We need a toy for next autumn: a baby T. rex that walks, snaps its mouth, lights its eyes, makes sounds and reacts to noise, touch and a hand in front of its nose. It should also know when a child feeds it a card. Age five and up. We sell to the big toy chains, who reopen the price every year and charge us for returns, so it has to be a cheap product that goes together quickly and survives children. Plan on 60,000 a year.

It must fit our gift box, 280 mm long, 160 wide and 250 high inside, and weigh under 500 g. It runs on AAA cells (10.5 x 44.5 mm), 4.5 V and about 3 W in play, for two hours with something moving a third of the time. The legs should visibly step, and it should cross half a metre of table in 40 seconds without falling on its face. The mouth has to open at least 30 mm between the front teeth so a hand can dart in, and a caught finger mustn't feel more than 3 N. Kids will hold a leg, force the mouth shut, push a thumb into the mouth (say 50 N), pick it up by anything that sticks out and drop it off the table. Nothing may come off under a 90 N pull. EN 71 and EN IEC 62115 apply.

On the making side we have what any toy firm has: our own hand assembly and packing lines, and regular suppliers for sewing, pad printing, die casting, circuit boards, plastics of all sorts, turned parts, springs, pressings and cartons. Use whatever suits. Show me what you'd build and where it's weak.

## Design

## What children do to it

Half a metre in 40 s is 12.5 mm/s. The loads that count are abuse: a held leg, a forced mouth, a 50 N thumb and a 90 N pull. The head hangs ahead of the feet, so the cells go low and the motors to the rear.

## Stepping, snapping and two drives

| Choice | Option | Verdict |
|---|---|---|
| Walking | Lift each foot | The feet stand 38.5 mm off the middle. The weight must rock over one foot twice a turn, under a heavy head. Out |
| | Driven wheels | Simple, but the legs stand still. Out |
| | Legs slide fore and aft on one-way rollers | Both feet stay down, and the legs step. Chosen |
| Mouth | Lower jaw moves | It falls open, so a drive must close it. A drive that can give 0.11 N m, through a cam of 3 mm/rad and a 12 mm lever, bites with 0.11 / 0.003 x 12 / 79 = 5.6 N. Out |
| | Upper head is lifted and falls shut | Only its weight bites. Chosen |
| Drive | One motor for both | The two output shafts lie 35 mm apart and would need idlers and one-way clutches. Out |
| | Two equal gearboxes | One set of moulds makes both. Chosen |

## One gearbox, twice

A 130-size motor gives about 1 mN m at 9,500 rpm. Four stages (35/10, 32/10, 30/10, 24/8) make 100.8 to 1, so the output turns at 94 rpm. Three stages of 3.5 would leave 222 rpm, too hectic for legs.

At 90% a stage the output gives 0.001 x 100.8 x 0.9^4 = 66 mN m. A sprung toothed clutch slips at about 110 mN m. The last mesh then carries 0.11 / 0.00875 = 12.6 N on teeth that overlap by 4 mm or more. To slip, the output gear slides 0.45 mm, and it has 0.8 mm of room.

Acetal and nylon wheels alternate. The first three run on 2 mm steel pins, the output gear on its clutch. The shafts are 3 mm hexagon bar, whose flats carry the torque. A ground key flat lets the two eccentrics stand only 180° apart.

## Legs

Each eccentric has a 4 mm throw. Its pin runs in an upright slot of the leg, which slides on two 5.6 mm pegs of the torso. The stroke is 8 mm and the foot stays flat.

- **Need:** the tyres can't push harder than they grip, about 0.8 x 4.4 N = 3.5 N. On 4 mm that is 14 mN m, against 66.
- **Leg held:** the clutch slips at 0.11 / 0.004 = 27.5 N in mid-stroke, and at more toward the stroke's ends.
- **Pace:** a pawl may let a roller turn back by one of 12 teeth, 2.6 mm on a 10 mm tyre, and the slot has 0.3 mm of play. The worst turn gains 2 x (8 - 0.3 - 2.6) = 10.2 mm, or 16 mm/s.
- **Balance:** the front rollers stand an estimated 10 mm ahead of the centre of mass with the mouth shut. A skid under each middle claw, 0.7 mm off the floor, catches a forward tip.

## A mouth that only falls

The head tips 38° on a 2.5 mm pin. A snail cam lifts it 8.3 mm through a push rod that acts 12 mm ahead of the pin. The cam rests for 110°, which is 0.19 s at the loaded speed and 0.14 s at the motor's unloaded 13,000 rpm, against an estimated fall of 0.13 s. That is thin, and on 4.5 V the unloaded motor turns 15,800 rpm, which leaves 0.12 s: too short. The cam needs a longer rest, or the board must slow the motor there, and then it needs a test. Then it rises, and dwells for 90° to hold the mouth open without current. A leaf switch tells the board to brake there.

The rod doesn't push the head directly. It pushes a sprung acetal flap, the heel. If a child forces the mouth shut, the heel gives way with up to 17 N on the rod.

- **Lifting:** an estimated 75 g, 45 mm ahead of the pin, puts 0.74 x 45 / 12 = 2.8 N on the rod in mid-stroke. The cam's steepest part is 4 mm/rad, so this takes 11 mN m.
- **Forced shut during the rise:** 17 x 4 = 68 mN m, just over the rated 66 and well under the clutch's 110.

The tongue presses a rubber-dome switch, which closes at 0.6 mm. After 1.0 mm the tongue meets a rib of the jaw, before the dome is flat at 1.4 mm.

## Pieces, materials and how they are made

At 60,000 a year moulds pay for every shaped plastic piece. Head, torso, tail and ring split on the middle plane, so each half draws sideways and closing them traps crests, palate and pivots. The sculpted skins lean in by 3% to leave the mould.

| Pieces | Material | Process | What it asks of the shape |
|---|---|---|---|
| Head, torso, jaw | ABS | Injection moulding | 2 mm walls |
| Legs, feet, collar, tail, tooth tray | ABS | Injection moulding | 1.7 mm walls |
| Arms, claws, crests, palate, tongue, nostrils, eye cups | ABS | Injection moulding | Colour in the plastic |
| Gear cases and lids, neck plate, cell box and door | ABS | Injection moulding | Drafted bosses; openings under hooks |
| First and third gears, clutches, bushes, eccentrics, cam, rollers, heel | Acetal | Injection moulding | Cam gated beside its hub, clear of the running face |
| Second and output gears, pawls, push rod | PA6 | Injection moulding | Runs against acetal |
| Eye lenses | PC | Injection moulding | Polished, 1.3 mm |
| Tyres | TPE | Injection moulding | Stretched over the rollers |
| Leg and cam shafts | Free-cutting steel | Sawn bar, ground | Key flat from each end |
| Cell contacts | Brass, nickel plated | Blanked strip | Tag bent over in the box |
| Springs | Spring steel | Coiled | Round a post or shaft, or soldered to a contact |
| Boards | FR4 | Routed | Notches or screw holes |

Right and left feet, soles and claws are the same pieces. Bought in are motors, pinions, pins, loudspeaker, microphone, switches, infrared emitters and receivers, copper touch foil, cells, cable ties, a threaded insert and 46 screws.

## Wires through a moving neck

Eight wires run from the main board through neck plate and collar, with a plug at each end. They are tied on both sides of the hinge, with a slack bow between that takes the head's swing. The leg motor's plug has three ways and the mouth motor's two, so they can't be swapped. A stalled motor takes 1.3 A, and the motor fuse trips at 1 A.

## Putting it together, and getting back in

1. Build gearboxes, cell box, jaw and neck, head halves and feet as separate groups.
2. Lay cell box, gearboxes, cam switch, board, loudspeaker, neck and back crest into the left torso half, and close it with five screws.
3. Close ring and tail over their pivots, then the head round crest and palate.
4. Add eccentrics, legs and feet, then cells and door.
5. Test, then cement the arms.

The cell door has two hooks and a captive screw, so cells come out only with a tool. The right arm covers a torso screw. After step 5 the torso can't be opened without breaking that arm off: a faulty drive means a new toy. With returns charged, that stays open: the screw must move clear of the arm.

## Check against the brief

| Target | Verdict |
|---|---|
| Box 280 x 160 x 250 | Met: about 247 long with mouth shut and tail straight, about 140 wide and 220 high |
| Under 500 g | To be weighed; the estimate is 450 g |
| AAA cells, 4.5 V | Met: three cells of 1.5 V, 2 x 11.2 + 10.5 = 32.9 mm across in a 33.6 mm bay, and 44.5 long in 50 |
| About 3 W | Motor 0.6 A x 3.7 V = 2.2 W, sound 0.45 W. Lights and logic must stay near 0.3 W; to be tested |
| Two hours | To be tested: about 0.4 A mean takes 0.8 Ah, near what an AAA cell gives |
| Half a metre in 40 s | To be tested: 31 s by the sum above, on good cells and if the tyres don't slip |
| Legs visibly step | Open: they slide 8 mm and don't lift; the buyer must say if that will do |
| Stays upright | To be tested: the 10 mm margin is an estimate |
| Mouth 30 mm | Met: 37 mm between the longest front teeth |
| Caught finger under 3 N | Missed behind the head, at up to about 15 N, and at the hips, at 27.5 N or more. Between the front teeth 0.74 x 45 / 79 = 0.4 N at rest, between the back ones 0.74 x 45 / 35 = 1 N; the falling blow is to be tested |
| Leg held, mouth forced | Clutch and heel have the travel; wear to be tested |
| 50 N thumb | To be tested: pressed at its tip, the tongue puts 50 x 39 / 23 = 85 N on the rib. That is 22 MPa on its two 1.6 mm rims, and 44 if one takes it all, about what ABS bears. The rib must be wider, and the tongue's bending over it worked out |
| 90 N pull, drop, lifted by any part | To be tested; lifting takes only 4.4 N |
| Senses noise, touch, hand and card | Fitted: microphone, foil, two infrared pairs, tongue switch; ranges to be tested |
| Lights eyes, makes sounds | Fitted: loudspeaker, and eye boards wired for red and blue, whose LEDs aren't drawn yet; brightness and loudness to be tested |
| EN 71, EN IEC 62115 | To be tested |
| Cheap, quick to build, out next autumn | Not costed, timed or scheduled: needs quotes, a trial build and the moulds' lead time |

Weak spots:

- The gap behind the head closes under power as the mouth opens. Near full opening the rod's lever on the head is 18 mm, so the heel limits this only to about 17 x 18 / 20 = 15 N on a finger 20 mm behind the pin. That is over the 3 N allowed for a caught finger. A softer spring alone doesn't cure it. To lift the head from shut, where the rod's lever is only 9 mm, the heel must hold 0.74 x 45 / 9 = 3.7 N on the rod. Near full opening the rod bears 25 mm from the heel's pivot instead of 33, so the same spring holds 3.7 x 33 / 25 = 4.9 N, and the rod's lever on the head has grown to 18 mm. That puts 4.9 x 18 / 20 = 4.4 N on the finger. The head's weight takes off an estimated 0.7 N, which leaves 3.7 N, with nothing in hand for a heavier head. Before release either the rod and heel need levers that change less over the swing, with a softer spring to suit, or the gap needs a shape that keeps fingers out. Trials must then show that the mouth still opens, though the head may nod when the toy is jolted, and that a finger probe reads no more than 3 N anywhere in the gap. The model has neither remedy yet.
- Each thigh closes on the edge of its hip pocket by up to 8 mm, with the clutch's 27.5 N or more behind it. That gap must be covered or reshaped too, which isn't drawn yet.
- The tail has no drive and stays where a hand puts it.
- The feet shuffle rather than lift, so carpet will slow or stop it.

design.py (build123d, millimetres) builds the pieces and their assembly, and ends with product, the parts list, where each made piece names the folder of its shop programs. Its other words: bodies: what moves as one, the first standing still; joins: how the copies of a body hold; joints: a tree, each at 0 in the pose drawn; flexible: thin and springy; stops: copies that meet at the end of a range; loops: pins that close a linkage; couples: gears, screws, belts and cables; followers: pushed along until they touch; rolls: how it runs on the floor; springs: their two ends; cables: drawn only; order: each copy with the way it comes from, and how far; show: about six seconds of the product at work; set: formed after fitting; along: threaded on before the wire is fixed; in_place: wound, tied or threaded where it sits; yearly: how many are made in a year; spec: the ratings, loads, sizes and flows of such a product; turn: leaves its place by turning; drives: what moves each axis. Part 1 of 4:

FILE: design.py
"""A walking, biting toy T. rex in moulded ABS. x forward, y to its left, z up."""
import functools
import math

from build123d import *


# ---------------------------------------------------------------- moulding practice
WALL = 2.0  # head, torso and jaw
THIN = 1.7  # legs, tail, collar and tray
RIB = 1.2
DRAFT = 0.7  # degrees, on posts and ribs
LEAN = 0.03  # draft of the sculpted skins, as a slope
SKIRT, RELIEF_FADE = 3, 10  # a skin runs this far past its parting; its relief reaches full height this far above it
FAR = 60  # beyond any wall
LIP_OUT, LIP_IN, LIP_H = 0.95, 1.85, 1.2  # seam lip, measured in from the skin
SCREW_D, PILOT_D, CLEAR_D = 2.3, 1.85, 2.5  # thread-forming screws
POST_D, TUBE_D, WELL_D = 4.3, 7.2, 5.0  # screw post, the tube round a well, the well
SPIGOT, SEAT = 1.0, 2.8  # a post enters its tube; a screw head bears this far above the joint
SHORT, USUAL, LONG = 6, 8, 10  # screw lengths
LEAD, FUNNEL = 0.3, 1.2  # lead-in chamfers; the wide one of a fork that closes blind

# ---------------------------------------------------------------- sculpted forms
# A form is (lumps, relief, spine, proportions, net). It stands on its parting plane; h is the height above that plane.
# A lump is (x, h, z, radius x, radius h, radius z, tilt, fullness, blend); a negative blend carves.
# A relief line is (width, ((x, z, height), ...)).
HEAD = (((31, 0, 174, 32, 39, 32, 0, 2.2, 1),  # skull
         (74, 0, 181, 39, 27, 24, 5, 2.6, 24),  # snout
         (33, 13, 159, 22, 25, 23, 2, 2.3, 12),  # cheek
         (77, 9, 163, 34, 23, 19, 17, 2.7, 14),  # upper lip
         (35, 15, 194, 23, 20, 13, 0, 2.1, 8),  # brow
         (100, -9, 127, 60, 900, 30, 23, 4, -14)),  # turn of the lip
        ((5, ((14, 181, 0), (17, 191, 3), (24, 199, 6.5), (34, 203, 8), (44, 203, 8.5), (54, 200, 8), (63, 196, 5), (72, 195, 2), (82, 196, 1), (92, 198, 3.5), (100, 199, 4))),  # brow and snout ridge
         (9, ((73, 186, -1), (69, 174, -1), (63, 162, 0))),  # hollow of the snout
         (11, ((39, 186, -3),)),  # eye socket
         (8, ((16, 172, 0.5), (26, 161, 1.5), (44, 162, 1.5), (58, 171, 2), (61, 186, 1.5))),  # cheek bone
         (2.2, ((21, 185, 0.5), (25, 177, 1.8), (32, 173, 1.8), (40, 172, 1.8), (50, 176, 1.8), (56, 184, 1.8), (57, 192, 1))),  # lower lid
         (2, ((20, 181, 0), (26, 171, -1), (38, 167.5, -1), (51, 171.5, -1), (58, 180, -0.7), (60.5, 189, 0))),  # crease under it
         (1.8, ((17, 183, 0.4), (22, 187, 1.2), (29, 193.5, 1.5), (38, 197.5, 1.5), (47, 198, 1.5), (56, 195, 1.3), (64, 194, 0))),  # upper lid
         (1.6, ((15, 185, 0), (21, 190, -0.7), (28, 196, -1), (37, 200, -1), (47, 200.5, -1), (57, 197.5, -1), (68, 195.5, 0))),  # crease over it
         (2.4, ((14, 189, 0), (20, 196, 0.8), (27, 200, 1.4), (37, 203.5, 1.4), (48, 204, 1.4), (58, 201, 1.4), (72, 198, 0))),  # edge of the brow
         (2.5, ((42, 152, 0), (50, 158, 1.2), (59, 157, 0)))),  # corner of the mouth
        ((36, 174), (80, 181)), (36, 42, 32), (96, 80))
SHOULDER = 40.5, 102.3
TORSO = (((5, 0, 80, 53, 41, 41, 14, 2.2, 1),  # barrel
          (25, 0, 107, 26, 27, 26, -25, 2.1, 16),  # shoulders
          (-30, 0, 78, 28, 25, 27, 0, 2, 16),  # rump
          (1, 0, 57, 39, 33, 21, 0, 2.7, 10)),  # belly
         ((6, ((*SHOULDER, 5),)),),  # the skin flares up round the arm's root
         ((-5, 80), (12, 86)), (46, 40, 46), (48, 48))
THIGH = (((-7, 0, 55, 28, 18, 24, -18, 2.2, 1), (-10, 0, 40, 19, 15, 19, 0, 2, 12)), (), ((-9, 52), (-6, 51)), (27, 20, 28), (26, 26))
FOOT = (((-14, 0, 0, 23.5, 18, 16.5, 0, 2.3, 1),  # heel
         (9, 0, 0, 26, 12.5, 20, 0, 2.3, 14),  # instep
         (-11, 16, 0, 15, 15, 10.3, 0, 2.3, 10),  # ankle
         (17, 0, 17.5, 19, 13, 8.4, 15, 2.3, 10),  # a side toe; the other half is its mirror
         (26, 0, 20.4, 11.5, 14, 8.9, 14, 2.1, 9)), (), ((-16, 0), (6, -2), (27, 21)), (20, 24, 19), (48, 32))  # its knuckle
TOE = (((22, 0, 0, 24, 17.3, 10.5, 0, 2.3, 1), (36.5, 0, 0, 14.8, 18.3, 11.3, 0, 2.15, 10)), (), ((12, 0), (40, 0)), (16, 19, 11), (28, 18))
CLAW_MIDDLE = (((-1, 0, 0, 15, 15, 9.2, 0, 1.95, 1),), (), ((-3, 0), (0, 0)), (13, 17, 9), (20, 18))
CLAW_SIDE = (((-0.5, 0, 0, 11.8, 11.6, 7.4, 0, 1.95, 1),), (), ((-2, 0), (0, 0)), (10, 13, 7), (20, 18))
ARM = ((((48, 0, 98, 16, 6, 7, -36, 2.4, 1),), (), ((42, 102), (54, 94)), (8, 6, 7), (24, 16)),  # upper arm
       (((63, 0, 99.5, 11.5, 5.4, 5.2, 55, 2.4, 1),), (), ((60, 95.5), (66, 103.5)), (6, 5, 5), (20, 14)),  # forearm
       (((75, 0, 102, 11, 4.5, 6, -29, 2, 1),), (), ((72, 104), (78, 100)), (7, 5, 6), (20, 14)))  # hand
# A crest is (the corners of its ridge as x, h; how its flanks run from back to front, as shoulder height and half width).
HEAD_CREST = (((-29.7, 16), (-26, 28.5), (-22, 24.5), (-17, 33.5), (-12.5, 28.5), (-7, 35.5), (-1.5, 29), (4.5, 35.5), (12.5, 26.5), (18.5, 31), (31, 12.5)),
              ((6, 3), (23, 9), (20, 7), (14, 10), (0, 3)))
BACK_CREST = (((-20.5, 4), (-16, 16.5), (-9, 11.5), (0, 21.5), (7, 13), (13, 18), (20, 5)), ((0, 3), (3, 8.5), (3, 7.5), (3, 8.5), (0, 3)))
JAW = (((26.5, 3, 0, 47.5, 16.5, 30.5, 0, 2.6, 1),), (), ((16, 0), (38, 0)), (34, 20, 30), (32, 26))
THROAT = (((-1, 0, 0, 13.5, 9.5, 30, 0, 2.4, 1), (5, 0, 0, 12.5, 6.5, 8, 0, 1.9, 8)), (), ((0, -16), (0, 16)), (15, 10, 15), (40, 26))
HOOD = (((0, 14, 0, 12.8, 12.8, 19.8, 0, 2, 1),), (), ((-1, 0), (1, 0)), (12, 26, 20), (22, 22))
TONGUE = (((29, 1, 5.6, 27, 3.9, 9, -4, 2.6, 2), (29, 1, -5.6, 27, 3.9, 9, 4, 2.6, 2), (42, 1, 0, 17, 3, 9, 0, 2.4, 2)), (), ((12, 0), (49, 0)), (10, 8, 13), (30, 30))

# ---------------------------------------------------------------- loudspeaker, microphone and leaf switch as sold
SPEAKER_D = 28  # outside diameter
SPEAKER_H = 5  # depth over all
SPEAKER_RIM = 2  # width of the gasket on the rim
SPEAKER_RIM_H = 0.6  # gasket thickness
SPEAKER_TRAY = 2.6  # basket depth, rim to floor
SPEAKER_FLOOR = 22  # diameter of the basket's floor
SPEAKER_CUP = 13.5  # magnet cup diameter
SPEAKER_VENT = 2.2  # vents in the floor

MIC_D = 6  # diameter of the can
MIC_H = 2.7  # height of the can, without terminals and cloth (0.2)
MIC_FELT = 4.4  # diameter of the dust cloth
MIC_PORT = 0.8  # sound hole under the cloth
MIC_PITCH = 2.2  # between the terminals
MIC_PAD = 1.3  # solder pad
MIC_PAD_T = 0.2  # how far the solder stands out behind
MIC_PIN_D = 0.4  # pin diameter (a capsule without pins: within the solder)
MIC_PIN_L = 0.2  # how far the pins stand out behind (without pins: the solder's height)

LIMIT_L, LIMIT_H, LIMIT_T = 12, 6.5, 4  # leaf switch: its case
LIMIT_BELOW, LIMIT_PITCH, LIMIT_HOLE = 1.5, 6.5, 2  # mounting holes: above the case's foot, apart, across
LIMIT_TAGS, LIMIT_TAG_L = (-2.5, 2.5), 3  # its two terminals
LEVER_HINGE, LEVER_L, LEVER_W = (-5, 5.3, LIMIT_T / 2), 11, 2.4
LEVER_FREE, LEVER_ON, LEVER_STOP = 29, 22, 2  # the lever's slope at rest, where the leaves meet, and at its stop

# ---------------------------------------------------------------- head (side view: x, z)
HEAD_SCREWS = (81, 196), (84, 175), (21.5, 193.5), (19, 152)
LIP_LINE = (35.5, 125), (36.5, 139), (45, 150.5), (51, 153.5), (64, 153), (76, 155.5), (92, 160.5), (106, 167.5), (125, 179), (125, 125)
EYE_TOP = (24.5, 186), (30, 192.5), (38, 196.5), (46, 197), (54, 193.5)
EYE_BOTTOM = (54, 193.5), (53, 185), (48, 178), (39, 175), (29.5, 178), (24.5, 186)
EYE_AT, EYE_TILT = (39, 186), 10
EYE_BALL, EYE_R = (36.5, 185, 12.5), 26
EYE_SEAT, EYE_EARS, LENS_WALL, EAR_T = 19, 19.5, 1.3, 1.4
EYE_BOARD_L, EYE_BOARD_W, EYE_BOARD_T = 46, 8, 1.0
NOSTRIL_AT, NOSTRIL_WAY, NOSTRIL_UP = (101.3, 193, 19.3), (0.75, 0.3, 0.6), (-0.45, 0.9, 0)
NOSTRIL_L, NOSTRIL_W, NOSTRIL_SUNK, NOSTRIL_DEEP, NOSTRIL_SPOTS = 13, 6.6, 0.9, 3.4, 2.9
NOSTRIL_AIM, NOSTRIL_LUG, LAMP_X, LAMP_SEAT, LAMP_HOLE = 35, 1, 1.3, 5.8, 3.1  # the two tubes are turned in from the skin's normal to look ahead along the snout
CREST_AT, CREST_TILT, CREST_FORKS, CREST_TIP = (37, 187), 10, (-28, 31), 3
CREST_WALL, PLATE_T, CREST_HALF = 1.4, 1.5, 10.5  # wall, flange and its half width
FOIL_X, FOIL_Y, FOIL_T = (69, 97), (2.5, 14.5), 0.1  # touch foil under the snout's left half
HEAD_BOARD_AT, HEAD_BOARD_TILT, HEAD_BOARD_Y, HEAD_BOARD_HOLES = (30, 170), 10, 10, 19  # in the left half, sockets toward the open side
HEAD_BOARD_L, HEAD_BOARD_W, HEAD_BOARD_T = 45, 18, 1.0
HEAD_SOCKETS = {"neck": (-10, -5, 8), "microphone": (-0.9, -5, 2), "foil": (15.6, 5, 3), "right": (-6.5, 5, 7), "left": (6.5, 5, 7)}  # JST SH: x, y, ways; the heel lifts past the lower front corner
PALATE_AT, PALATE_TILT, PALATE_ROOF, PALATE_FORKS = (63, 153), 19, 7, (3, 19)
PALATE_PLAN = (-4, 25.2), (30, 25.7), (44, 19.2), (48.7, 7)  # half outline
PALATE_EAR, PALATE_BACKING, PALATE_TOP = 28.3, 38, PALATE_ROOF + PLATE_T  # ears, and the head's ribs behind the front teeth
HEEL_W, HEEL_T, HEEL_REACH, HEEL_PIVOT, HEEL_LIFT = 13, 3, (4.3, 19), 17.5, 14.5  # flap on which the push rod lifts the head
HEEL_POST, HEEL_SPRING = 0.5, (1, 8.4, 14.5)  # wire, outside, fitted
UPPER_TEETH = (1.5, 22.8, 1, 5), (10, 22.9, 1, 5.3), (18.5, 23.1, 1, 5.6), (27, 23.1, -3, 6), (36, 20.2, -25, 8.5), (43.5, 13.4, -67, 5), (46.1, 4.6, -85, 4.6)  # x, y, turn, length
MIC_AT, MIC_CLOTH = (11, 14.5), 0.2
TIE_POST, TIE_D, TIE_Z, TIE_W = (4, -17.5), 3.6, 18, 2.5  # the neck's loom is tied to a post on the palate

# ---------------------------------------------------------------- neck and jaw (along the jaw, across, up the neck)
NECK_AT, NECK_TILT = (30, 115), 24
COLLAR_R, COLLAR_TOP_R, COLLAR_H, COLLAR_EDGE = 26.2, 24.8, 16.5, 2.5
JAW_BACK, JAW_PARTING, RIM = -2, 30, 23.5
RIM_LINE = (-20, 23), (0, 23), (9, 28.5), (13, 28.5), (22, RIM), (64, RIM + 0.8), (100, RIM + 0.8)
HINGE, HINGE_D, HINGE_L, HINGE_BOSS, HOOD_GAP = (-9, 25), 2.5, 50, 19.8, 2.9
MOUTH, HEAD_STOPS = 38, (-1.5, 38.8)  # the head's swing from wide open to shut; where it meets the collar, and its teeth the tray
NAPE_PAD = 17.85, 13  # height and half width of the collar's stop for the head
TRAY_PLAN = (-20, 22.7), (48, 22.7), (61, 15.5), (66.3, 6)  # half outline
LOWER_TEETH = (19, 20, 0, 5.5), (27.6, 20, 0, 5.5), (36.2, 20, 0, 5.5), (45, 19, -10, 5.8), (53.3, 16.2, -32, 8), (59.8, 10.8, -52, 6.3), (63.5, 4, -78, 6.3)
CHEEK_LINE, CHEEK_Y = ((-0.2, 15), (26, 15), (22.5, 24.5), (11, 31), (8.5, 42), (0.2, 42)), 24.3
TRAY_LOW, TONGUE_ROOT = RIM - 2.7, ((11, 17), (11, 6.5), (16.5, 0))
TONGUE_BASE, TONGUE_PIVOT, TONGUE_PEG, TONGUE_WALL, TONGUE_SADDLE = 20.2, 20, 2.9, 1.6, 16.2
TONGUE_STOP, TONGUE_LUG, TONGUE_PLAY = 43, 61.5, 0.5  # the jaw's rib takes a hard press; the lug has play under the tray
TACT_AT, TACT_SEAT, TACT_H = 36, 14.4, 5
TACT_ON, TACT_PRESS, TACT_TRAVEL = 0.6, 1.0, 1.4  # its rubber dome closes; the tongue meets the rib; the dome is flat
JAW_SCREWS, COLLAR_SCREWS, NECK_SEAT, JAW_PAD = (5.5, 11.5), (-14.3, 7.5), 11.5, 14.5
TRAY_PEGS, TRAY_PEG_D = (43, 17), 2.6
NECK_HOLE, NECK_FLANGE = (39.4, 32), (43, 35.4)
NECK_WIRES, HOOD_WIRES, LOOM_SLOT = (-4.4, -10.4), (-8.2, -10.6), (10, 4)  # the slots pass the loom's plug, 9 x 2.8
NECK_TIE, NECK_TIE_Z = (-4.4, -5.4), 2.5  # the loom's other tie, on the neck plate
JAW_WIRES, JAW_HOLE = (13.5, -5), 4.8  # passes the tongue's plug, 3 x 2.8
ROD_X, ROD_W, ROD_T, ROD_TOE, PAD_HIGH = 3, 9, 3, (3.4, 5.5), 14  # push rod, and the head's pad over the hinge
CAM_DOWN, CAM_R, CAM_T, CAM_HUB = 18.5, 14.3, 3, 6.4
CAM_REST, CAM_RISE, CAM_LEAD = 110, 160, 55  # degrees: the rest outlasts the head's fall of 0.13 s up to 840 a second; the cam parks this far before its drop
LOBE_R, LOBE_BASE, LOBE_H, LOBE_FROM, LOBE_TO = 10, 5.6, 4.5, 188, 238  # the switch's own track beside the snail, in degrees after the drop
CAM_SWITCH_ANGLE, CAM_SWITCH_Y, LEVER_TOUCH, LEVER_SLOPE = -42, 4.9, 9.8, 12  # the lobe presses the lever 1.7 past closing and 1.7 short of its stop

# ---------------------------------------------------------------- torso (side view: x, z)
TORSO_SCREWS = (4, 114.5), (49.5, 97), (-32, 97.5), (23.3, 60.5), (-31, 52)
BELLY = 42
HIP, HIP_POCKET = 30, (-7, 54, 34.5, 28.5)  # flat behind the thigh; its middle and radii
SHOULDER_D, SHOULDER_SEAT, ARM_Y, ARM_WALL = 10.4, 22, 37, 1.4
ARM_POSTS = ((50, 96.5), 6), ((75, 102), 4.5)  # where the halves are pegged, and how thick each is there
BACK_CREST_AT, BACK_CREST_TILT, BACK_CREST_FORKS = (-18, 108.5), 22, (-7, 7)
BOARD_AT, BOARD_W, BOARD_H, BOARD_T, BOARD_FORKS = (32.8, 69.5), 46, 27, 1.2, 9
BOARD_GRIP = 7  # the left forks stand the board upright while the torso is closed
SOCKETS = {"cells": (7.4, 0.5, 4, 2, 7.2), "mouth motor": (17, 0.5, 2, 2, 7.2), "leg motor": (-18, 0.5, 3, 2, 7.2), "head": (11, 9.6, 8, 1, 5.5),
           "speaker": (-9, 8.5, 2, 1, -4.3), "cam switch": (8.5, 8.5, 3, 1, -4.3), "tongue": (16.4, 8.5, 2, 1, -4.3)}  # JST PH and SH on the board: x, y, ways, pitch, mouth
SPEAKER_AT, SPEAKER_TILT, SPEAKER_EDGE, BAFFLE_FOOT = (44, 64), -35, 1.1, 16  # its rim's thickness; where the baffle turns down to the belly
SOUND_SLOTS, SOUND_HALF = ((38.4, 46.8), (41.2, 50), (44, 53.2)), 6.5
BAY_L, BAY_W, BAY_H, BAY_WALL, DOOR_T = 50.6, 33.6, 12.3, 1.3, 1.5  # three IEC R03 cells
CELL_PITCH, CELL_Z, CELL_L, STRIP_T = 11.2, 6.9, 44.3, 0.3
GUARD_Y, GUARD_PROUD, GUARD_FOOT = 3, 0.55, 5.8  # two ribs beside each plus contact keep a reversed cell off it; an R03's pip is 3.8 x 0.8
WING, WING_X, BOX_LUGS, SWITCH_Y, SWITCH_H = 25.5, 7, 19.5, -20.9, 4.5
DOOR_SCREW, DOOR_TAB, DOOR_HOOKS, HOOK_W, HOOK_T, SILL = 29.4, (32.8, 4.2), 7, 8, 1.7, (29.7, 12.6)  # the screw stands between the feet
DOOR_SCREW_L, WAIST_D, WAIST_L, DOOR_HOLE, INSERT_L, DOOR_RIB = 8, 1.8, 4.5, 2.1, 4, 4.3  # the captive screw's thread can't fall through the door's hole

# ---------------------------------------------------------------- gearbox, used twice
MODULE, SHIFT, PLAY = 0.5, 0.3, 0.05
STAGES = (10, 35), (10, 32), (10, 30), (8, 24)  # pinion and wheel, from the output back to the motor
ZIGZAG = 40  # degrees by which the train folds
CASE_PLAN = (11.4, -11.3), (11.4, 9), (-3, 18.2), (-28, 18.2), (-42.3, 10), (-42.3, -9.5), (-30, -11.3)
CASE_CORNER, CASE_WALL, CASE_FLOOR, CASE_H, LID_T, TURRET_H, TURRET_D = 8, 1.3, 1.6, 16, 2, 23, 12.4
CASE_SCREWS, CASE_PEGS, CASE_PILLAR = ((-11, -8.8), (-19.3, 15.8), (-39.2, 0)), ((-10, 13.5), (-28, -5)), (-17, -7.6)
PILLAR_D, PILLAR_SEAT, PILLAR_H = 3.2, 2.05, 6.5  # a post of the torso, and the case's socket for it
WHEEL_Z, WHEEL_T, PINION_T = (11, 8.2, 5.4, 2.8), 2, (5.4, 3.2, 3.2)  # from the output back
PINION_FACE, PINION_HUB = 4.8, 3.8  # the longest teeth that the mould forms, and the hub beyond them
PIN_D, PIN_L, PIN_SEAT, HEX, HEX_GRIP = 2, 16, 6, 3, 0.09  # the hexagon's flats carry the torque; its grip only keeps a hub in place
KEY = 1.1  # one flat is ground down to this from both ends: a hub fits one way only, and stops where the ground part ends
BUSH_D, BUSH_FLANGE, BUSH_PLAY, BUSH_Z = 5.4, 1.2, 0.15, (CASE_FLOOR + 0.15, TURRET_H - CASE_FLOOR - 0.2)  # the flanges' outer faces
OUTPUT_T, DOG_T, DOG_RIB, CLUTCH_SPRING = 4.5, 1.2, 0.45, (0.7, 5.4, 5.3)  # wire, outside, fitted
JOURNAL_D, JOURNAL_L, BUSH_L = 5, 3.2, 2  # the clutch's journal for the output gear; a bush's for the case
MOTOR_D, MOTOR_FLATS, MOTOR_L, SLEEVE_L, BOX_OFFSET = 20.1, 15.1, 25, 12, 2
CAP_IN, SNAP_W, SNAP_BARB = 0.5, 4.4, 0.5  # the motor's end cap lies inside its can; two hooks of the case snap over it

# ---------------------------------------------------------------- legs and feet
CRANK, THROW, GUIDES = (7, 67), 4, ((-20, 67), (6, 50))
ECCENTRIC_D, ECCENTRIC_IN, CRANK_PIN_D, GUIDE_D, PIN_END = 15, 25.7, 4, 5.6, 35.3
LEG_Y, FRAME_DEEP, FRAME_ROUND, ANKLE = 38.5, 7.7, 13, 28
THIGH_SCREW, ANKLE_SCREW, ANKLE_PEG, TAB_T = (-4.5, 66), (-14, 36), (-5, 36), 2.6
SEAM, SOLE, SOLE_ROUND = 6, 1.5, 9  # heights of the foot's seam and of the sole's underside
TOES = (46, 0, 0), (33.5, 22.3, 14), (33.5, -22.3, -14)  # where each ends, and which way it points
SOLE_SCREWS = (-4, 0), (19, 14), (19, -14)
CLAW_ROUND, CLAW_WALL = 4.6, 2.7  # the round of its underside; its wall
TAB_Z, TAB_TOP, TAB_W, TAB_L, TAB_PEG, TAB_PEG_D, TAB_SOCKET = 3.3, 1.3, 9, 10, 5.2, 4, 2.5  # a claw's tab; its top is measured from the seam
SKID_AT, SKID_D, SKID_GAP = 5.5, 2.4, 0.7  # under the middle claw: it clears the floor, and catches a tip forward
ROLLERS, TYRE_D, DRUM_D, DRUM_W, RATCHET_D, RATCHET_W, RATCHET_TEETH = (-17, 28), 10, 7.2, 6, 8.6, 2.6, 12  # the front ones stand 10 ahead of the centre of mass with the mouth shut
PAWL_AT, PAWL_LIFT, SADDLE_Y, AXLE_L, TYRE_GRIP = (-8.5, 4.5), 14, 4.8, 16, 0.4

# ---------------------------------------------------------------- tail (side view: x, z)
RING_PIVOT, RING_BALL, RING_SWING = (-46, 78), 21.5, 14
TAIL_PIVOT, TAIL_BALL, TAIL_SWING = (-65, 80), 16.5, 15
BALL_BACK, CUP_AHEAD, BEAD, PIVOT_D, PIVOT_L, STOP_RIBS = 3.2, 3, 1.4, 4, 2.2, (-4, 0, 4)
RING_R, RING_END = 25.8, (-62, 79.7, 20.2)
RING_SCREWS = (-58.2, 90.5), (-58.2, 69.5)
TAIL_ROWS = (-63.5, 80, 20.4, 0), (-74, 82, 17.8, 10), (-87, 89.5, 13.5, 30), (-99, 101, 10, 46), (-108.5, 113.5, 7.4, 57), (-114, 123, 5.3, 63), (-118.2, 131.7, 3, 65)  # x, z, radius, lean
TAIL_TIP = 2.6
TAIL_SCREWS = (-108, 112.5), (-79, 92.5), (-82, 78.5)


# ---------------------------------------------------------------- modelling tools
def sin(a):
    return math.sin(math.radians(a))


def cos(a):
    return math.cos(math.radians(a))


def tan(a):
    return math.tan(math.radians(a))


def polar(r, a, about=(0, 0)):
    return about[0] + r * cos(a), about[1] + r * sin(a)


def depth_in(lumps, x, h, z):
    """How far a point lies outside the blended lumps; they lean in from the parting by LEAN, the draft."""
    f = 1000
    for cx, ch, cz, rx, rh, rz, tilt, n, blend in lumps:
        c, s = cos(tilt), sin(tilt)
        u, v, w = abs((x - cx) * c + (z - cz) * s) / rx, max(h - ch, 0) / rh, abs((z - cz) * c - (x - cx) * s) / rz
        m = (u ** n + v ** n + w ** n) ** (1 / n)
        d = (m - 1) / math.hypot((u / m) ** (n - 1) / rx, (v / m) ** (n - 1) / rh, (w / m) ** (n - 1) / rz) if m > 1e-6 else -min(rx, rh, rz)
        d = d if blend > 0 else -d
        f = (min(f, d) if blend > 0 else max(f, d)) - max(1 - abs((f - d) / blend), 0) ** 3 * blend / 6
    return f + LEAN * h


def skin_point(lumps, start, way, inset):
    """Where a line from start leaves the lumps, inset under their skin."""
    out = lambda t: depth_in(lumps, *(p + t * q for p, q in zip(start, way))) + inset
    a, b = 0, 0.5
    fa, fb = out(a), out(b)
    while fb < 0:
        a, fa, b = b, fb, b + min(max(-fb, 0.5), 6)
        fb = out(b)
    for _ in range(5):
        t = a - fa * (b - a) / (fb - fa)
        f = out(t)
        a, fa, b, fb = (t, f, b, fb) if f < 0 else (a, fa, t, f)
    return [p + t * q for p, q in zip(start, way)]


@functools.cache
def dabs(relief):
    """A relief's lines as a row of soft dabs: x, z, height, width."""
    row = []
    for width, path in relief:
        row += [(*path[0], width)] if len(path) == 1 else []
        for a, b in zip(path, path[1:]):
            length = math.dist(a[:2], b[:2])
            count = math.ceil(2 * length / width)
            for k in range(count):
                x, z, high = (u + (v - u) * (k + 0.5) / count for u, v in zip(a, b))
                row.append((x, z, high * length / count / width / math.sqrt(math.pi), width))
    return row


def raised(relief, x, h, z):
    """A point of the skin lifted by the relief, which fades out toward the parting."""
    fade = min(max(h / RELIEF_FADE, 0), 1)
    lift = sum(high * math.exp(-q) for px, pz, high, width in dabs(relief) if (q := ((x - px) ** 2 + (z - pz) ** 2) / width ** 2) < 12)
    return x, z, h + lift * fade * fade * (3 - 2 * fade)


def under_skin(skin, past):
    """The solid between a skin and the plane z = -past."""
    stock = Solid.make_box(600, 600, 100, Plane((-300, -300, -past)))
    return sorted(stock.split(skin, Keep.ALL), key=lambda part: part.bounding_box(optimal=False).diagonal)[-2]


@functools.cache
def sculpt(form, inset=0.0, past=0.0):
    """One smooth solid that stands on the plane XY (or reaches past it): the form's skin, or the room inset under it."""
    lumps, relief, spine, (rx, rh, rz), (nu, nv) = form
    if inset > 0:  # fine lines don't show inside
        relief, nu, nv = tuple(line for line in relief if line[0] > 3), max(nu * 2 // 3, 18), max(nv * 2 // 3, 14)
    bow, grid = Edge.make_bezier(*spine), []
    for i in range(nu + 1):
        grid.append([])
        for j in range(nv + 1):
            p, q = 2 * i / nu - 1, 2 * j / nv - 1
            u, v = p * math.sqrt(1 - q * q / 2), q * math.sqrt(1 - p * p / 2)
            r = max(math.hypot(u, v), 1e-9)
            du, dv, dh = rx * u / r * sin(90 * r), rz * v / r * sin(90 * r), rh * cos(90 * r)
            size, k = math.hypot(du, dv, dh), (1 + u) / 2
            at, ahead = bow.position_at(k, PositionMode.PARAMETER), bow.tangent_at(k, PositionMode.PARAMETER)
            start, way = (at.X, -SKIRT, at.Y), ((du * ahead.X - dv * ahead.Y) / size, dh / size, (du * ahead.Y + dv * ahead.X) / size)
            grid[-1].append(raised(relief, *skin_point(lumps, start, way, inset)))
    return under_skin(Shell.make_loft([Wire([Edge.make_spline(row, parameters=list(range(nv + 1)))]) for row in grid]).face(), past)


@functools.cache
def spikes(form, inset=0.0, past=0.0):
    """A fin with a saw-tooth ridge, lofted through arches; it stands on the plane XY."""
    ridge, flanks = form
    back, front, flank, low = ridge[0][0] - 2.5, ridge[-1][0] + 2.5, Edge.make_bezier(*flanks), -8
    line, arches = outline([(back, low), *ridge, (front, low)], 0, CREST_TIP, -inset), []
    count = round(line.length / 1.4)
    for x, h, _ in sorted(tuple(p) for k in range(count) if (p := line @ (k / count)).Y > -SKIRT):
        shoulder, wide, _ = flank.position_at(min(max((x - back) / (front - back), 0), 1), PositionMode.PARAMETER)
        shoulder = min(shoulder, h - 3)
        heights = [low + (h - low) * sin(9 * k) for k in range(10)]
        half = [((wide - inset + LEAN * (shoulder - z)) * (1 - (max(z - shoulder, 0) / (h - shoulder)) ** 1.9) ** (1 / 1.9), z) for z in heights]
        arches.append(Wire([Edge.make_spline([(x, y, z) for y, z in half + [(0, h)] + [(-y, z) for y, z in half[::-1]]], parameters=list(range(21)))]))
    return under_skin(Shell.make_loft(arches).face(), past)


def post(at, tip, root, d, draft=DRAFT):
    """A round post, or the hole that one leaves: d across at z = tip, and wider by its draft at z = root."""
    wide = d + 2 * abs(root - tip) * tan(draft)
    plane = Plane((*at, tip), z_dir=(0, 0, root - tip), x_dir=(cos(37), sin(37), 0))
    return Solid.make_cone(d / 2, wide / 2, abs(root - tip), plane) if draft else Solid.make_cylinder(d / 2, abs(root - tip), plane)


def turned(at, profile):
    """A solid of revolution about z from its (radius, z) corners."""
    corners = [(0, profile[0][1]), *profile, (0, profile[-1][1])]
    return Solid.revolve(Face(Wire.make_polygon([(r * cos(37), r * sin(37), z) for r, z in corners])), 360, Axis.Z).moved(Pos(*at))


def peg(at, tip, root, d, draft=DRAFT):
    """A post with a lead-in at its tip."""
    return turned(at, [(d / 2 - LEAD, tip), (d / 2, tip + math.copysign(LEAD, root - tip)), (d / 2 + abs(root - tip) * tan(draft), root)])


def bore(at, mouth, floor, d, draft=0.55):
    """A hole with a lead-in at its mouth; it is d across half way down."""
    way, more = math.copysign(1, floor - mouth), abs(floor - mouth) / 2 * tan(draft)
    return turned(at, [(d / 2 + more + LEAD + 0.1, mouth - 0.1 * way), (d / 2 + more, mouth + LEAD * way), (d / 2 - more, floor)])


def outline(corners, z=0.0, r=0.0, grow=0.0):
    """A polygon with corners of radius r, grown on all sides."""
    points = [Vector(*p, z) for p in corners]
    turn = math.copysign(1, sum(a.X * b.Y - a.Y * b.X for a, b in zip(points, points[1:] + points[:1])))
    marks = []
    for a, b, c in zip(points[-1:] + points[:-1], points, points[1:] + points[:1]):
        u, v = (b - a).normalized(), (c - b).normalized()
        bend = math.atan2(u.cross(v).Z * turn, u.dot(v))
        out = Vector((u + v).Y, -(u + v).X).normalized() * turn
        tip = b + out * (grow / math.cos(bend / 2))
        radius = r and max(min(r, 0.48 * min((b - a).length, (c - b).length) / math.tan(abs(bend) / 2)) + math.copysign(1, bend) * grow, 0.1)
        run = radius * math.tan(abs(bend) / 2)
        marks.append((tip - u * run, tip - out * math.copysign(radius / math.cos(bend / 2) - radius, bend), tip + v * run))
    edges = []
    for mark, after in zip(marks, marks[1:] + marks[:1]):
        edges += ([Edge.make_three_point_arc(*mark)] if r else []) + [Edge.make_line(mark[2], after[0])]
    return Wire(edges)


def block(corners, tip, root, r=0.0, grow=0.0, draft=DRAFT):
    """A prism that has this outline at z = tip and is wider by its draft at z = root."""
    if not draft:
        return Solid.extrude(Face(outline(corners, tip, r, grow)), (0, 0, root - tip))
    return Solid.make_loft([outline(corners, tip, r, grow), outline(corners, root, r, grow + abs(root - tip) * tan(draft))], ruled=True)


def rect(at, length, width, angle=0):
    return [(at[0] + u * cos(angle) - v * sin(angle), at[1] + u * sin(angle) + v * cos(angle))
            for u, v in ((length / 2, -width / 2), (length / 2, width / 2), (-length / 2, width / 2), (-length / 2, -width / 2))]


def span(x0, x1, y0, y1):
    return [(x0, y0), (x1, y0), (x1, y1), (x0, y1)]


def hexagon(flats, at=(0, 0), angle=0):
    return [polar(flats / 2 / cos(30), angle + 60 * k, at) for k in range(6)]


def keyed(flats, key, angle=0):
    """A hexagon whose upper flat is set in to key."""
    corners = hexagon(flats)
    corners[1:3] = [(s * (flats / 2 / cos(30) - key * tan(30)), key) for s in (1, -1)]
    return [(x * cos(angle) - y * sin(angle), x * sin(angle) + y * cos(angle)) for x, y in corners]


def hub_hole(mouth, floor, angle=0):
    """Takes a hexagon shaft's end, with a lead-in on five sides; the sixth is the key, and meets the shaft's shoulder."""
    way = math.copysign(1, floor - mouth)
    steps = (mouth - 0.05 * way, 2 * LEAD), (mouth + LEAD * way, 0), (floor, 0)
    return Solid.make_loft([outline(keyed(HEX - HEX_GRIP + more, KEY - HEX_GRIP / 2, angle), z) for z, more in steps], ruled=True)


def both(half):
    """A whole outline from its left half."""
    return [(x, -y) for x, y in half] + list(half)[::-1]


def pair(x, y):
    return (x, y), (x, -y)


def across(solid):
    """Stands a side view (x, z, toward the right) upright."""
    return solid.moved(Plane.XZ.location)


def fork(at, angle, thickness, edge, grip=2.5, prong=2.2, lead=FUNNEL, web=RIB):
    """A rib from a half shell's wall whose notch, with a flared mouth, takes the edge of a plate that lies at that angle."""
    rib, slope = block(rect(at, web, thickness + 2 * prong, angle), edge - grip, FAR, draft=0.55), (grip - lead) * tan(0.55)
    steps = (edge, 0), (edge - grip + lead, slope), (edge - grip - 0.1, slope + lead + 0.1)
    return rib - Solid.make_loft([outline(rect(at, 3 * RIB, thickness + 0.1 + 2 * more, angle), z) for z, more in steps], ruled=True)


def notch(x, edge, z0, z1, deep=1.5):
    """The flared notches by which a plate's two edges lock into their forks."""
    half = (RIB + 0.25) / 2
    return [block([(x + t * (half + more), s * y) for t, more, y in ((1, 0, edge - deep), (1, 0.9, edge + 0.5), (-1, 0.9, edge + 0.5), (-1, 0, edge - deep))], z0, z1, draft=0) for s in (1, -1)]


def screw_columns(places, side, joint=0.0):
    """What stands in a half shell at its screws: tubes in the right or outer half, posts in the other."""
    return [post(p, joint if side > 0 else -5, FAR, TUBE_D if side > 0 else POST_D - 0.08, 0.55) for p in places]


def screw_spigots(places):
    """The ends of the posts, which cross the parting."""
    return [peg(p, -SPIGOT, 0, POST_D, 0) for p in places]


def screw_holes(places, side, joint=0.0):
    if side < 0:
        return [bore(p, -joint - SPIGOT, USUAL - SEAT - joint + 0.7, PILOT_D) for p in places]
    steps = (POST_D / 2 + 0.5, -0.1), (POST_D / 2 + 0.1, LEAD), (POST_D / 2 + 0.1, SPIGOT), (CLEAR_D / 2, SPIGOT), (CLEAR_D / 2, SEAT), (WELL_D / 2, SEAT), (WELL_D / 2 + FAR * tan(0.55), FAR)
    return [turned(p, [(r, joint + z) for r, z in steps]) for p in places]


def seam_strip(form, outer, inner, z0, z1):
    """A strip along a form's parting, from outer to inner under its skin."""
    (ax, az), (bx, bz) = form[2]
    middle = (ax + bx) / 2, 0, (az + bz) / 2
    rims = [Wire([Edge.make_spline([(p[0], p[2], z0) for a in range(0, 360, 4) for p in [skin_point(form[0], middle, (cos(a), 0, sin(a)), inset)]], periodic=True)]) for inset in (outer, inner)]
    return Solid.extrude(Face(rims[0], rims[1:]), (0, 0, z1 - z0))


def upper(solid, z=0.0):
    return solid.split(Plane.XY.offset(z), Keep.TOP)


def flip(shape):
    """The same half on the other side of its parting."""
    return shape.mirror(Plane.XY)


def tooth(x, y, turn, length, base, way=1):
    """A blunt, flattened cone that grows from z = base."""
    long, wide = (4, 2.1) if length < 7.5 else (4.3, 2.2)
    rings = [Wire([Edge.make_ellipse(long * f, wide * f ** 0.8, Plane((x, y, base + way * length * k), x_dir=(cos(turn), sin(turn), 0), z_dir=(0, 0, 1)))])
             for k, f in ((-0.08, 1), (0.25, 0.88), (0.55, 0.69), (0.8, 0.46), (0.94, 0.27), (1, 0.12))]
    return Solid.make_loft(rings)


# ---------------------------------------------------------------- places
def in_neck(t, n):
    """Side view of a point given along the jaw and up the neck."""
    return polar(n, 90 - NECK_TILT, polar(t, -NECK_TILT, NECK_AT))


def tilted(at, angle):
    """A frame in the robot's middle plane whose x rises by angle."""
    return Plane((at[0], 0, at[1]), x_dir=(cos(angle), 0, sin(angle)), z_dir=(-sin(angle), 0, cos(angle))).location


def in_side(frame):
    """Such a frame as the right half shells see it."""
    return SIDE.inverse() * frame


SIDE = Plane.XZ.location  # half shells: x forward, y up, z toward the right
NECK = tilted(NECK_AT, -NECK_TILT)
PALATE = tilted(PALATE_AT, PALATE_TILT)
CREST = tilted(CREST_AT, CREST_TILT)
SPINE = tilted(BACK_CREST_AT, BACK_CREST_TILT)
BELLY_AT = Pos(0, 0, BELLY)
HINGE_AT, CAM_AT = in_neck(*HINGE), in_neck(ROD_X, -CAM_DOWN)
ROD_ARM = ROD_X - HINGE[0]
STROKE = 2 * ROD_ARM * tan(MOUTH / 2)
ROD_TOP = HINGE[1] + (PAD_HIGH - ROD_T / 2) / cos(MOUTH / 2) + STROKE / 2  # middle of its rounded end, mouth open
ROD_FOOT = CAM_R - CAM_DOWN + ROD_T / 2
AXES = [(0, 0)]  # output, three pins, motor
for stage, teeth in enumerate(STAGES):
    AXES.append(polar(MODULE * sum(teeth) / 2 + PLAY, 180 - ZIGZAG * (-1) ** stage, AXES[-1]))
MOTOR_AT = AXES[-1]
RATIO = math.prod(wheel / pinion for pinion, wheel in STAGES)
LEG_BOX = SIDE * Pos(*CRANK, BOX_OFFSET)
MOUTH_BOX = SIDE * Pos(*CAM_AT, -BOX_OFFSET) * Rot(180, 0, 0)
CAM_Z = -1.1 - CAM_T / 2
CAM_OVER_SWITCH = polar(LOBE_R + 0.2, 90 + LEVER_SLOPE, polar(LEVER_TOUCH, LEVER_SLOPE, LEVER_HINGE))
CAM_SWITCH = SIDE * Pos(*CAM_AT, CAM_SWITCH_Y) * Rot(0, 0, CAM_SWITCH_ANGLE + LEVER_SLOPE - 90) * Rot(180, 0, 0) * Pos(*CAM_OVER_SWITCH, LEVER_HINGE[2]).inverse()
NOSTRIL = Plane(NOSTRIL_AT, x_dir=Vector(NOSTRIL_UP).cross(Vector(NOSTRIL_WAY)), z_dir=NOSTRIL_WAY).location
NOSTRIL_FACE = Rot(0, -NOSTRIL_AIM, 0)  # the skin, as the nostril's tubes see it


# ---------------------------------------------------------------- head
def eye_prism(grow, z0, z1, draft=1.2):
    """The eye's outline, grown; it is wider toward the inside of the head."""
    def rim(z, more):
        k = 1 + (grow + more) / 12
        return Wire([Edge.make_spline([(EYE_AT[0] + (x - EYE_AT[0]) * (1 + (k - 1) * 0.8), EYE_AT[1] + (y - EYE_AT[1]) * k, z) for x, y in line]) for line in (EYE_TOP, EYE_BOTTOM)])
    return Solid.make_loft([rim(z0, (EYE_BALL[2] + EYE_R - z0) * tan(draft)), rim(z1, (EYE_BALL[2] + EYE_R - z1) * tan(draft))], ruled=True)


def eye_ears():
    return [polar(s * EYE_EARS, EYE_TILT, EYE_AT) for s in (1, -1)]


def nostril_prism(grow, z0, z1, draft=0):
    return block(rect((0, 0), NOSTRIL_W, NOSTRIL_L), z0, z1, NOSTRIL_W / 2, grow, draft)


def hood_room(grow=0.0):
    """Where the head passes the collar's hood."""
    (_, _, _, rx, _, ry, *_), = HOOD[0]
    rx, ry = rx + HOOD_GAP + grow, ry + 1.8 + grow
    half = Face(Wire([Edge.make_ellipse(rx, ry, Plane.XZ, start_angle=-90, end_angle=90), Edge.make_line((0, 0, ry), (0, 0, -ry))]))
    return Solid.revolve(half, 360, Axis.Z).rotate(Axis.Z, 90).moved(Pos(*HINGE_AT))


def mouth_opening():
    return block(LIP_LINE, -5, FAR, 9, draft=0.6)


def head_board_posts():
    return [polar(s * HEAD_BOARD_HOLES, HEAD_BOARD_TILT, HEAD_BOARD_AT) for s in (1, -1)]


def palate_backing():
    """A rib over the palate's front, ramped where the palate slides under it."""
    at, tip = polar(PALATE_TOP + 2.65, PALATE_TILT + 90, polar(PALATE_BACKING, PALATE_TILT, PALATE_AT)), 14
    steps = (tip, 5 - 2 * FUNNEL, 0), (tip + FUNNEL, 5, 0.02), (FAR, 5, (FAR - tip) * tan(0.55))
    return Solid.make_loft([outline(rect(at, RIB, high, PALATE_TILT), z, 0, grow) for z, high, grow in steps], ruled=True)


def head_half(side):
    """side 1: the right half, with the screw wells; -1: the left, with the posts, the seam lip and the head board."""
    posts = [(p, EYE_SEAT) for p in eye_ears()] + [(p, HEAD_BOARD_Y) for p in head_board_posts() if side < 0]
    inside = screw_columns(HEAD_SCREWS, side) + [post(p, seat, FAR, POST_D) for p, seat in posts]
    inside += [fork(polar(PLATE_T / 2, CREST_TILT + 90, polar(x, CREST_TILT, CREST_AT)), CREST_TILT, PLATE_T, CREST_HALF - 1.4, 3.5, 4.5) for x in CREST_FORKS]
    inside += [fork(polar(PALATE_ROOF + PLATE_T / 2, PALATE_TILT + 90, polar(x, PALATE_TILT, PALATE_AT)), PALATE_TILT, PLATE_T, PALATE_EAR - 1.4, 1.4, 5, 0.8 if side > 0 else LEAD) for x in PALATE_FORKS]
    inside += [palate_backing(), post(HINGE_AT, HINGE_BOSS - 1, FAR, 6)]
    crest_span = block(span(CREST_FORKS[0] - 4.5, CREST_FORKS[1] + 4.5, -5, 5), -1, FAR, draft=0).moved(in_side(CREST))
    with BuildPart() as half:
        add(sculpt(HEAD))
        add(sculpt(HEAD, WALL, 2).cut(*inside), mode=Mode.SUBTRACT)
        if side > 0:
            add(seam_strip(HEAD, LIP_OUT - 0.1, WALL + 0.4, -1, LIP_H + 0.1), mode=Mode.SUBTRACT)
        else:
            add([*(seam_strip(HEAD, LIP_OUT, LIP_IN, -LIP_H, 0) - crest_span).solids(), *screw_spigots(HEAD_SCREWS)])
        add(mouth_opening(), mode=Mode.SUBTRACT)
        add(hood_room().cut(post(HINGE_AT, HINGE_BOSS, FAR, 5.9), post(HEAD_SCREWS[3], -5, FAR, TUBE_D + 0.4)), mode=Mode.SUBTRACT)
        add(spikes(HEAD_CREST, -0.15).moved(in_side(CREST)) - post(HEAD_SCREWS[2], -12, 12, TUBE_D + 1, 0), mode=Mode.SUBTRACT)
        add([eye_prism(0.1, EYE_SEAT, FAR), nostril_prism(0, -5, 5).moved(NOSTRIL), bore(HINGE_AT, HINGE_BOSS, HINGE_L / 2 + 0.25, HINGE_D + 0.2),
             *[bore(p, seat, seat + 7.7, PILOT_D) for p, seat in posts], *screw_holes(HEAD_SCREWS, side)], mode=Mode.SUBTRACT)
    return half.part


def make_head_right():
    return head_half(1)


def make_head_left():
    return flip(head_half(-1))


def lens_body(inset=0.0):
    ball = Solid.make_sphere(EYE_R - inset, Plane(EYE_BALL, z_dir=(0, 1, 0), x_dir=(0, 0, -1)))
    return (eye_prism(-inset, EYE_SEAT - EAR_T - inset, FAR) & ball).solid()


def make_eye_right():
    with BuildPart() as lens:
        add(lens_body())
        with BuildSketch(Plane.XY.offset(EYE_SEAT - EAR_T)):
            with Locations(EYE_AT):
                SlotCenterToCenter(2 * EYE_EARS, 5.6, rotation=EYE_TILT)
            with Locations(*eye_ears()):
                Circle(CLEAR_D / 2, mode=Mode.SUBTRACT)
        extrude(amount=EAR_T)
        add(lens_body(LENS_WALL), mode=Mode.SUBTRACT)
    return lens.part


def make_eye_left():
    return flip(make_eye_right())


CUP_MOUTH, CUP_H = 6.5, 11


def make_eye_cup():
    """White reflector behind a lens; it stands on the eye board."""
    with BuildPart() as cup:
        with BuildSketch():
            SlotCenterToCenter(2 * EYE_EARS, 5.6)
            with Locations((EYE_EARS, 0), (-EYE_EARS, 0)):
                Circle(CLEAR_D / 2, mode=Mode.SUBTRACT)
        extrude(amount=EAR_T)
        add(Solid.make_cone(CUP_MOUTH + 1.2, CUP_MOUTH + 0.9, CUP_H))
        add(Solid.make_cone(CUP_MOUTH, CUP_MOUTH - 0.3, CUP_H), mode=Mode.SUBTRACT)
    return cup.part


def make_eye_board():
    with BuildPart() as board:
        with BuildSketch():
            RectangleRounded(EYE_BOARD_L, EYE_BOARD_W, 2)
            with Locations((EYE_EARS, 0), (-EYE_EARS, 0)):
                Circle(1.35, mode=Mode.SUBTRACT)
        extrude(amount=EYE_BOARD_T)
    return board.part


def nostril_spots():
    return pair(LAMP_X, NOSTRIL_SPOTS)


def make_nostril():
    """Opaque holder with a tube each for a 3 mm emitter and a receiver, along z, and a wall between their backs, which are sealed with black glue."""
    with BuildPart() as holder:
        add(nostril_prism(-0.06, -NOSTRIL_SUNK, -NOSTRIL_DEEP).moved(NOSTRIL_FACE))
        add(block(span(0, NOSTRIL_W / 2 + NOSTRIL_LUG, -2, 2), -NOSTRIL_SUNK - 0.25, -NOSTRIL_DEEP, draft=0).moved(NOSTRIL_FACE))  # it stops on the wall
        tubes = block(rect((LAMP_X, 0), LAMP_HOLE + 1.6, 2 * NOSTRIL_SPOTS + LAMP_HOLE + 1.6), -LAMP_SEAT, 2, 2.2)
        add(tubes.split(Plane(NOSTRIL_FACE).offset(-(NOSTRIL_SUNK + NOSTRIL_DEEP) / 2), Keep.BOTTOM))
        add(block(rect((LAMP_X, 0), LAMP_HOLE + 1.4, RIB), -LAMP_SEAT - 3, -LAMP_SEAT))
        add([bore(p, -LAMP_SEAT, 3, LAMP_HOLE, 0) for p in nostril_spots()], mode=Mode.SUBTRACT)
    return holder.part


def crest(row, forks, *gaps):
    """Hollow spikes on a flange, whose edges lock into forks of the two shells."""
    with BuildPart() as comb:
        add(spikes(row))
        add(block(span(forks[0] - 4, forks[1] + 4, -CREST_HALF, CREST_HALF), 0, PLATE_T, 2, draft=0))
        add(spikes(row, CREST_WALL, 1), mode=Mode.SUBTRACT)
        add([*gaps, *[n for x in forks for n in notch(x, CREST_HALF, -1, PLATE_T + 1)]], mode=Mode.SUBTRACT)
    return comb.part


def crest_arch(grow=0.0):
    """Where the head crest straddles a screw's tube."""
    x, _, z = (CREST.inverse() * SIDE * Pos(*HEAD_SCREWS[2])).position
    r = TUBE_D / 2 + 0.5 + grow
    return across(block([(x - r - 0.3, -9), (x + r + 0.3, -9), (x + r, z + r), (x - r, z + r)], -15, 15, 3.6, draft=0))


def make_head_crest():
    return crest(HEAD_CREST, CREST_FORKS, crest_arch())


def make_back_crest():
    return crest(BACK_CREST, BACK_CREST_FORKS)

def heel_line():
    """Underside of the heel, from its tip to its pivot. The push rod bears on the first stretch, which lies square to it at half stroke."""
    hinge = (PALATE.inverse() * SIDE * Pos(*HINGE_AT)).position
    slope = MOUTH / 2 - NECK_TILT - PALATE_TILT
    foot = polar(PAD_HIGH, slope + 90, (hinge.X, hinge.Z))
    return [*[polar(u, slope, foot) for u in HEEL_REACH], (PALATE_PLAN[0][0] - 1, PALATE_TOP), (HEEL_PIVOT + 0.2, PALATE_TOP)]


GUM_W, GUM = 4.8, 1.2  # width of the gum, and its height over the lip
HEEL_AXIS, HEEL_SEAT = (HEEL_PIVOT, PALATE_TOP + HEEL_T / 2), PALATE_TOP + HEEL_T + HEEL_SPRING[2]


def make_heel():
    """Its spring holds it on the palate with three times the head's weight. A head that is forced shut only lifts it, with 17 N on the rod."""
    line = heel_line()
    tail, top = polar(4, HEEL_LIFT, line[-1]), PALATE_TOP + HEEL_T
    with BuildPart() as heel:
        with BuildSketch(Plane.XZ):
            Polygon(*line, tail, (tail[0], top), *[(x, z + HEEL_T) for x, z in line[-2::-1]], align=None)
        extrude(amount=HEEL_W / 2, both=True)
        add([across(post(HEEL_AXIS, s * (HEEL_W / 2 - 1), s * (HEEL_W / 2 + 2.4), HEEL_T - 0.1, 0)) for s in (1, -1)])
        with BuildSketch():
            with Locations((HEEL_POST - 0.3, 0)):
                SlotCenterToCenter(0.6, POST_D + 0.9)
        extrude(amount=top, mode=Mode.SUBTRACT)
    return heel.part


def make_palate():
    plan, top, back = both([(PALATE_PLAN[0][0] - 20, PALATE_PLAN[0][1] - 0.3), *PALATE_PLAN[1:]]), PALATE_TOP, PALATE_PLAN[0][0] + 0.5
    mic_top = top + MIC_H + MIC_CLOTH
    with BuildPart() as palate:
        add(block(plan, GUM, top, 9, -0.1) & block(span(back, FAR, -FAR, FAR), 0, top + 1, draft=1))
        add([block(rect((x, 0), 6, 2 * PALATE_EAR), PALATE_ROOF, top, 1, draft=0) for x in PALATE_FORKS])
        add(block(plan, PALATE_ROOF, GUM - 1, 9, -GUM_W - 0.1) - block(rect((HEEL_POST + 2.5, 0), 1.6, 2 * FAR), GUM + 1.3, top), mode=Mode.SUBTRACT)
        add([tooth(x, s * y, s * turn, length, GUM, -1) for x, y, turn, length in UPPER_TEETH for s in (1, -1)])
        add([block(span(back + 0.5, HEEL_PIVOT + 4, s * (HEEL_W / 2 + 0.25), s * (HEEL_W / 2 + 1.75)), top + 4.5, top) for s in (1, -1)])  # the heel's cheeks
        add(block(rect((HEEL_PIVOT, 0), HEEL_T + 0.15, HEEL_W + 5), top, top + 5), mode=Mode.SUBTRACT)
        add([post((HEEL_POST, 0), HEEL_SEAT, top, POST_D, 0.55), post(MIC_AT, mic_top, top, MIC_D + 2.4), peg(TIE_POST, TIE_Z + TIE_W + 2, top, TIE_D - 0.06, 0.55)])
        add([bore((HEEL_POST, 0), HEEL_SEAT, HEEL_SEAT - SHORT - 0.6, PILOT_D),
             bore(MIC_AT, mic_top, top, MIC_D + 0.15, 0), post(MIC_AT, 0, top + 1, 1.5, 0), *[n for x in PALATE_FORKS for n in notch(x, PALATE_EAR, 0, top + 1)]], mode=Mode.SUBTRACT)
    return palate.part


def under_snout(u, v, off=0.0):
    """A point of the left half's inner wall, u along the touch foil and v across it, as the half shells see it."""
    (x0, x1), (y0, y1) = FOIL_X, FOIL_Y
    up = Axis((x0 + u * (x1 - x0), EYE_AT[1], y0 + v * (y1 - y0)), (0, 1, 0))
    x, z, h = max((p for p, _ in sculpt(HEAD, WALL, 2).find_intersection_points(up)), key=lambda p: p.Y)
    return x, z - off, -h


def make_touch_plate():
    """Self-adhesive copper foil, rubbed onto the wall."""
    rows = [Wire([Edge.make_spline([under_snout(i / 9, j / 7, 0.03) for j in range(8)])]) for i in range(10)]
    with BuildPart() as foil:
        add(Solid.extrude(Shell.make_loft(rows).face(), (0, -FOIL_T, 0)))
    return foil.part


def make_head_board():
    with BuildPart() as board:
        with BuildSketch():
            RectangleRounded(HEAD_BOARD_L, HEAD_BOARD_W, 3)
            with GridLocations(2 * HEAD_BOARD_HOLES, 0, 2, 1):
                Circle(1.35, mode=Mode.SUBTRACT)
        extrude(amount=HEAD_BOARD_T)
    return board.part


# ---------------------------------------------------------------- neck and jaw
def jaw_body(inset=0.0):
    return sculpt(JAW, inset, 1 if inset else 0).moved(Plane((0, 0, JAW_PARTING), x_dir=(1, 0, 0), z_dir=(0, 0, -1)).location)


def behind_jaw(inset=0.0):
    """All that lies behind the jaw's back wall."""
    return block(span(-FAR, JAW_BACK + inset - 0.3, -FAR, FAR), JAW_PARTING + 15, -5)


def over_rim(drop=0.0):
    return across(block([(x, z - drop) for x, z in RIM_LINE] + [(RIM_LINE[-1][0], FAR), (RIM_LINE[0][0], FAR)], -FAR, FAR, 5, draft=0))


def rod_hole(z0, z1, play=0.15):
    return block(rect((ROD_X, 0), ROD_T, ROD_W), z0, z1, 0, play, 0.55)


TONGUE_DIP = TACT_PRESS * (TONGUE_STOP + RIB / 2 - TONGUE_PIVOT) / (TACT_AT - TONGUE_PIVOT)  # from the tongue's rim down to the rib


def make_jaw():
    pads = [post(p, JAW_PAD, 5, 7) for p in pair(*JAW_SCREWS)]
    saddles = [block(rect((TONGUE_PIVOT, s * TONGUE_SADDLE), TONGUE_PEG + 3, 1.6), RIM - THIN - 0.05, 5) for s in (1, -1)]
    seat = block(rect((TACT_AT, 0), 8.8, 8.8), TACT_SEAT + 1.8, 5, 1)
    sockets = [post(p, RIM - THIN - 0.05, 5, TRAY_PEG_D + 2.4) for p in pair(*TRAY_PEGS)]
    ribs = block(rect((TONGUE_STOP, 0), RIB, 2 * TRAY_PEGS[1] - 4), TONGUE_BASE - TONGUE_DIP, 5), block(rect((TONGUE_LUG + 1.4, 0), RIB, 9), RIM - THIN - 0.05, 5)  # under tongue and tray
    with BuildPart() as jaw:
        add(jaw_body() - behind_jaw())
        add([post(p, NECK_SEAT, JAW_PAD - 0.5, 6.4) for p in pair(*JAW_SCREWS)])
        add((jaw_body(WALL) - behind_jaw(THIN)).cut(*pads, *saddles, seat, *sockets, *ribs), mode=Mode.SUBTRACT)
        add([over_rim(), *[post(p, JAW_PAD, RIM, POST_D + 0.6) for p in pair(*JAW_SCREWS)]], mode=Mode.SUBTRACT)
        add([rod_hole(5, RIM, 0.4), post(JAW_WIRES, 5, RIM, JAW_HOLE, 0), *[post(p, 5, RIM, CLEAR_D, 0) for p in pair(*JAW_SCREWS)],
             *[bore(p, RIM - THIN - 0.05, RIM - THIN - 3.5, TRAY_PEG_D + 0.1) for p in pair(*TRAY_PEGS)],  # the tray's pegs are cemented in
             *[block(rect((TONGUE_PIVOT, s * TONGUE_SADDLE), TONGUE_PEG + 0.25, 3), TONGUE_BASE - TONGUE_PEG / 2 - 0.05, RIM) for s in (1, -1)],
             block(rect((TACT_AT, 0), 6.2, 6.2), TACT_SEAT, RIM, draft=0), block(rect((TACT_AT, 0), 10, 5.4), TACT_SEAT, RIM, draft=0)], mode=Mode.SUBTRACT)
    return jaw.part


def behind_tongue(grow, draft=1):
    """All that lies behind the tongue's heart-shaped root."""
    (ax, ay), (bx, by), tip = TONGUE_ROOT
    return block([(-FAR, -ay - 9), (ax, -ay - 9), (bx, -by), tip, (bx, by), (ax, ay + 9), (-FAR, ay + 9)], TONGUE_BASE - 3, RIM + 10, 2.5, grow, draft)


def tongue_body(inset=0.0):
    return sculpt(TONGUE, inset, 1 if inset > 0 else 0).moved(Pos(0, 0, TONGUE_BASE)) - behind_tongue(inset + 0.4)


def make_tongue():
    """A paddle on two pegs; it lies on the switch, and its lug under the tray keeps it in."""
    with BuildPart() as tongue:
        add(tongue_body())
        add([across(post((TONGUE_PIVOT, TONGUE_BASE), s * (TONGUE_SADDLE - 2.3), s * (TONGUE_SADDLE + 1), TONGUE_PEG, 0)) for s in (1, -1)])
        add(block(span(54, TONGUE_LUG, -4, 4), TONGUE_BASE, RIM - THIN - TONGUE_PLAY, draft=0))
        add(tongue_body(TONGUE_WALL) - post((TACT_AT, 0), TONGUE_BASE - 2, FAR, 2.6), mode=Mode.SUBTRACT)
        add(post((TACT_AT, 0), TACT_SEAT + TACT_H, TONGUE_BASE, 2.2))
    return tongue.part


def tray_body(inset=0.0):
    """The tray's table with the throat behind it, or the room under them."""
    plan, past = both(TRAY_PLAN), 1 if inset else 0
    throat = sculpt(THROAT, inset, past).moved(Pos(0, 0, TRAY_LOW))
    table = block(span(-FAR, 2 * FAR, -FAR, FAR), TRAY_LOW - past, RIM - inset, draft=0) + (throat & behind_tongue(-1.1, -1) if inset else throat)
    return (block(plan, RIM + 10, TRAY_LOW - 2, 18, -inset - 0.1) & table).solid() - block(span(-FAR, inset + 0.05, -FAR, FAR), TRAY_LOW - 3, RIM + 11)
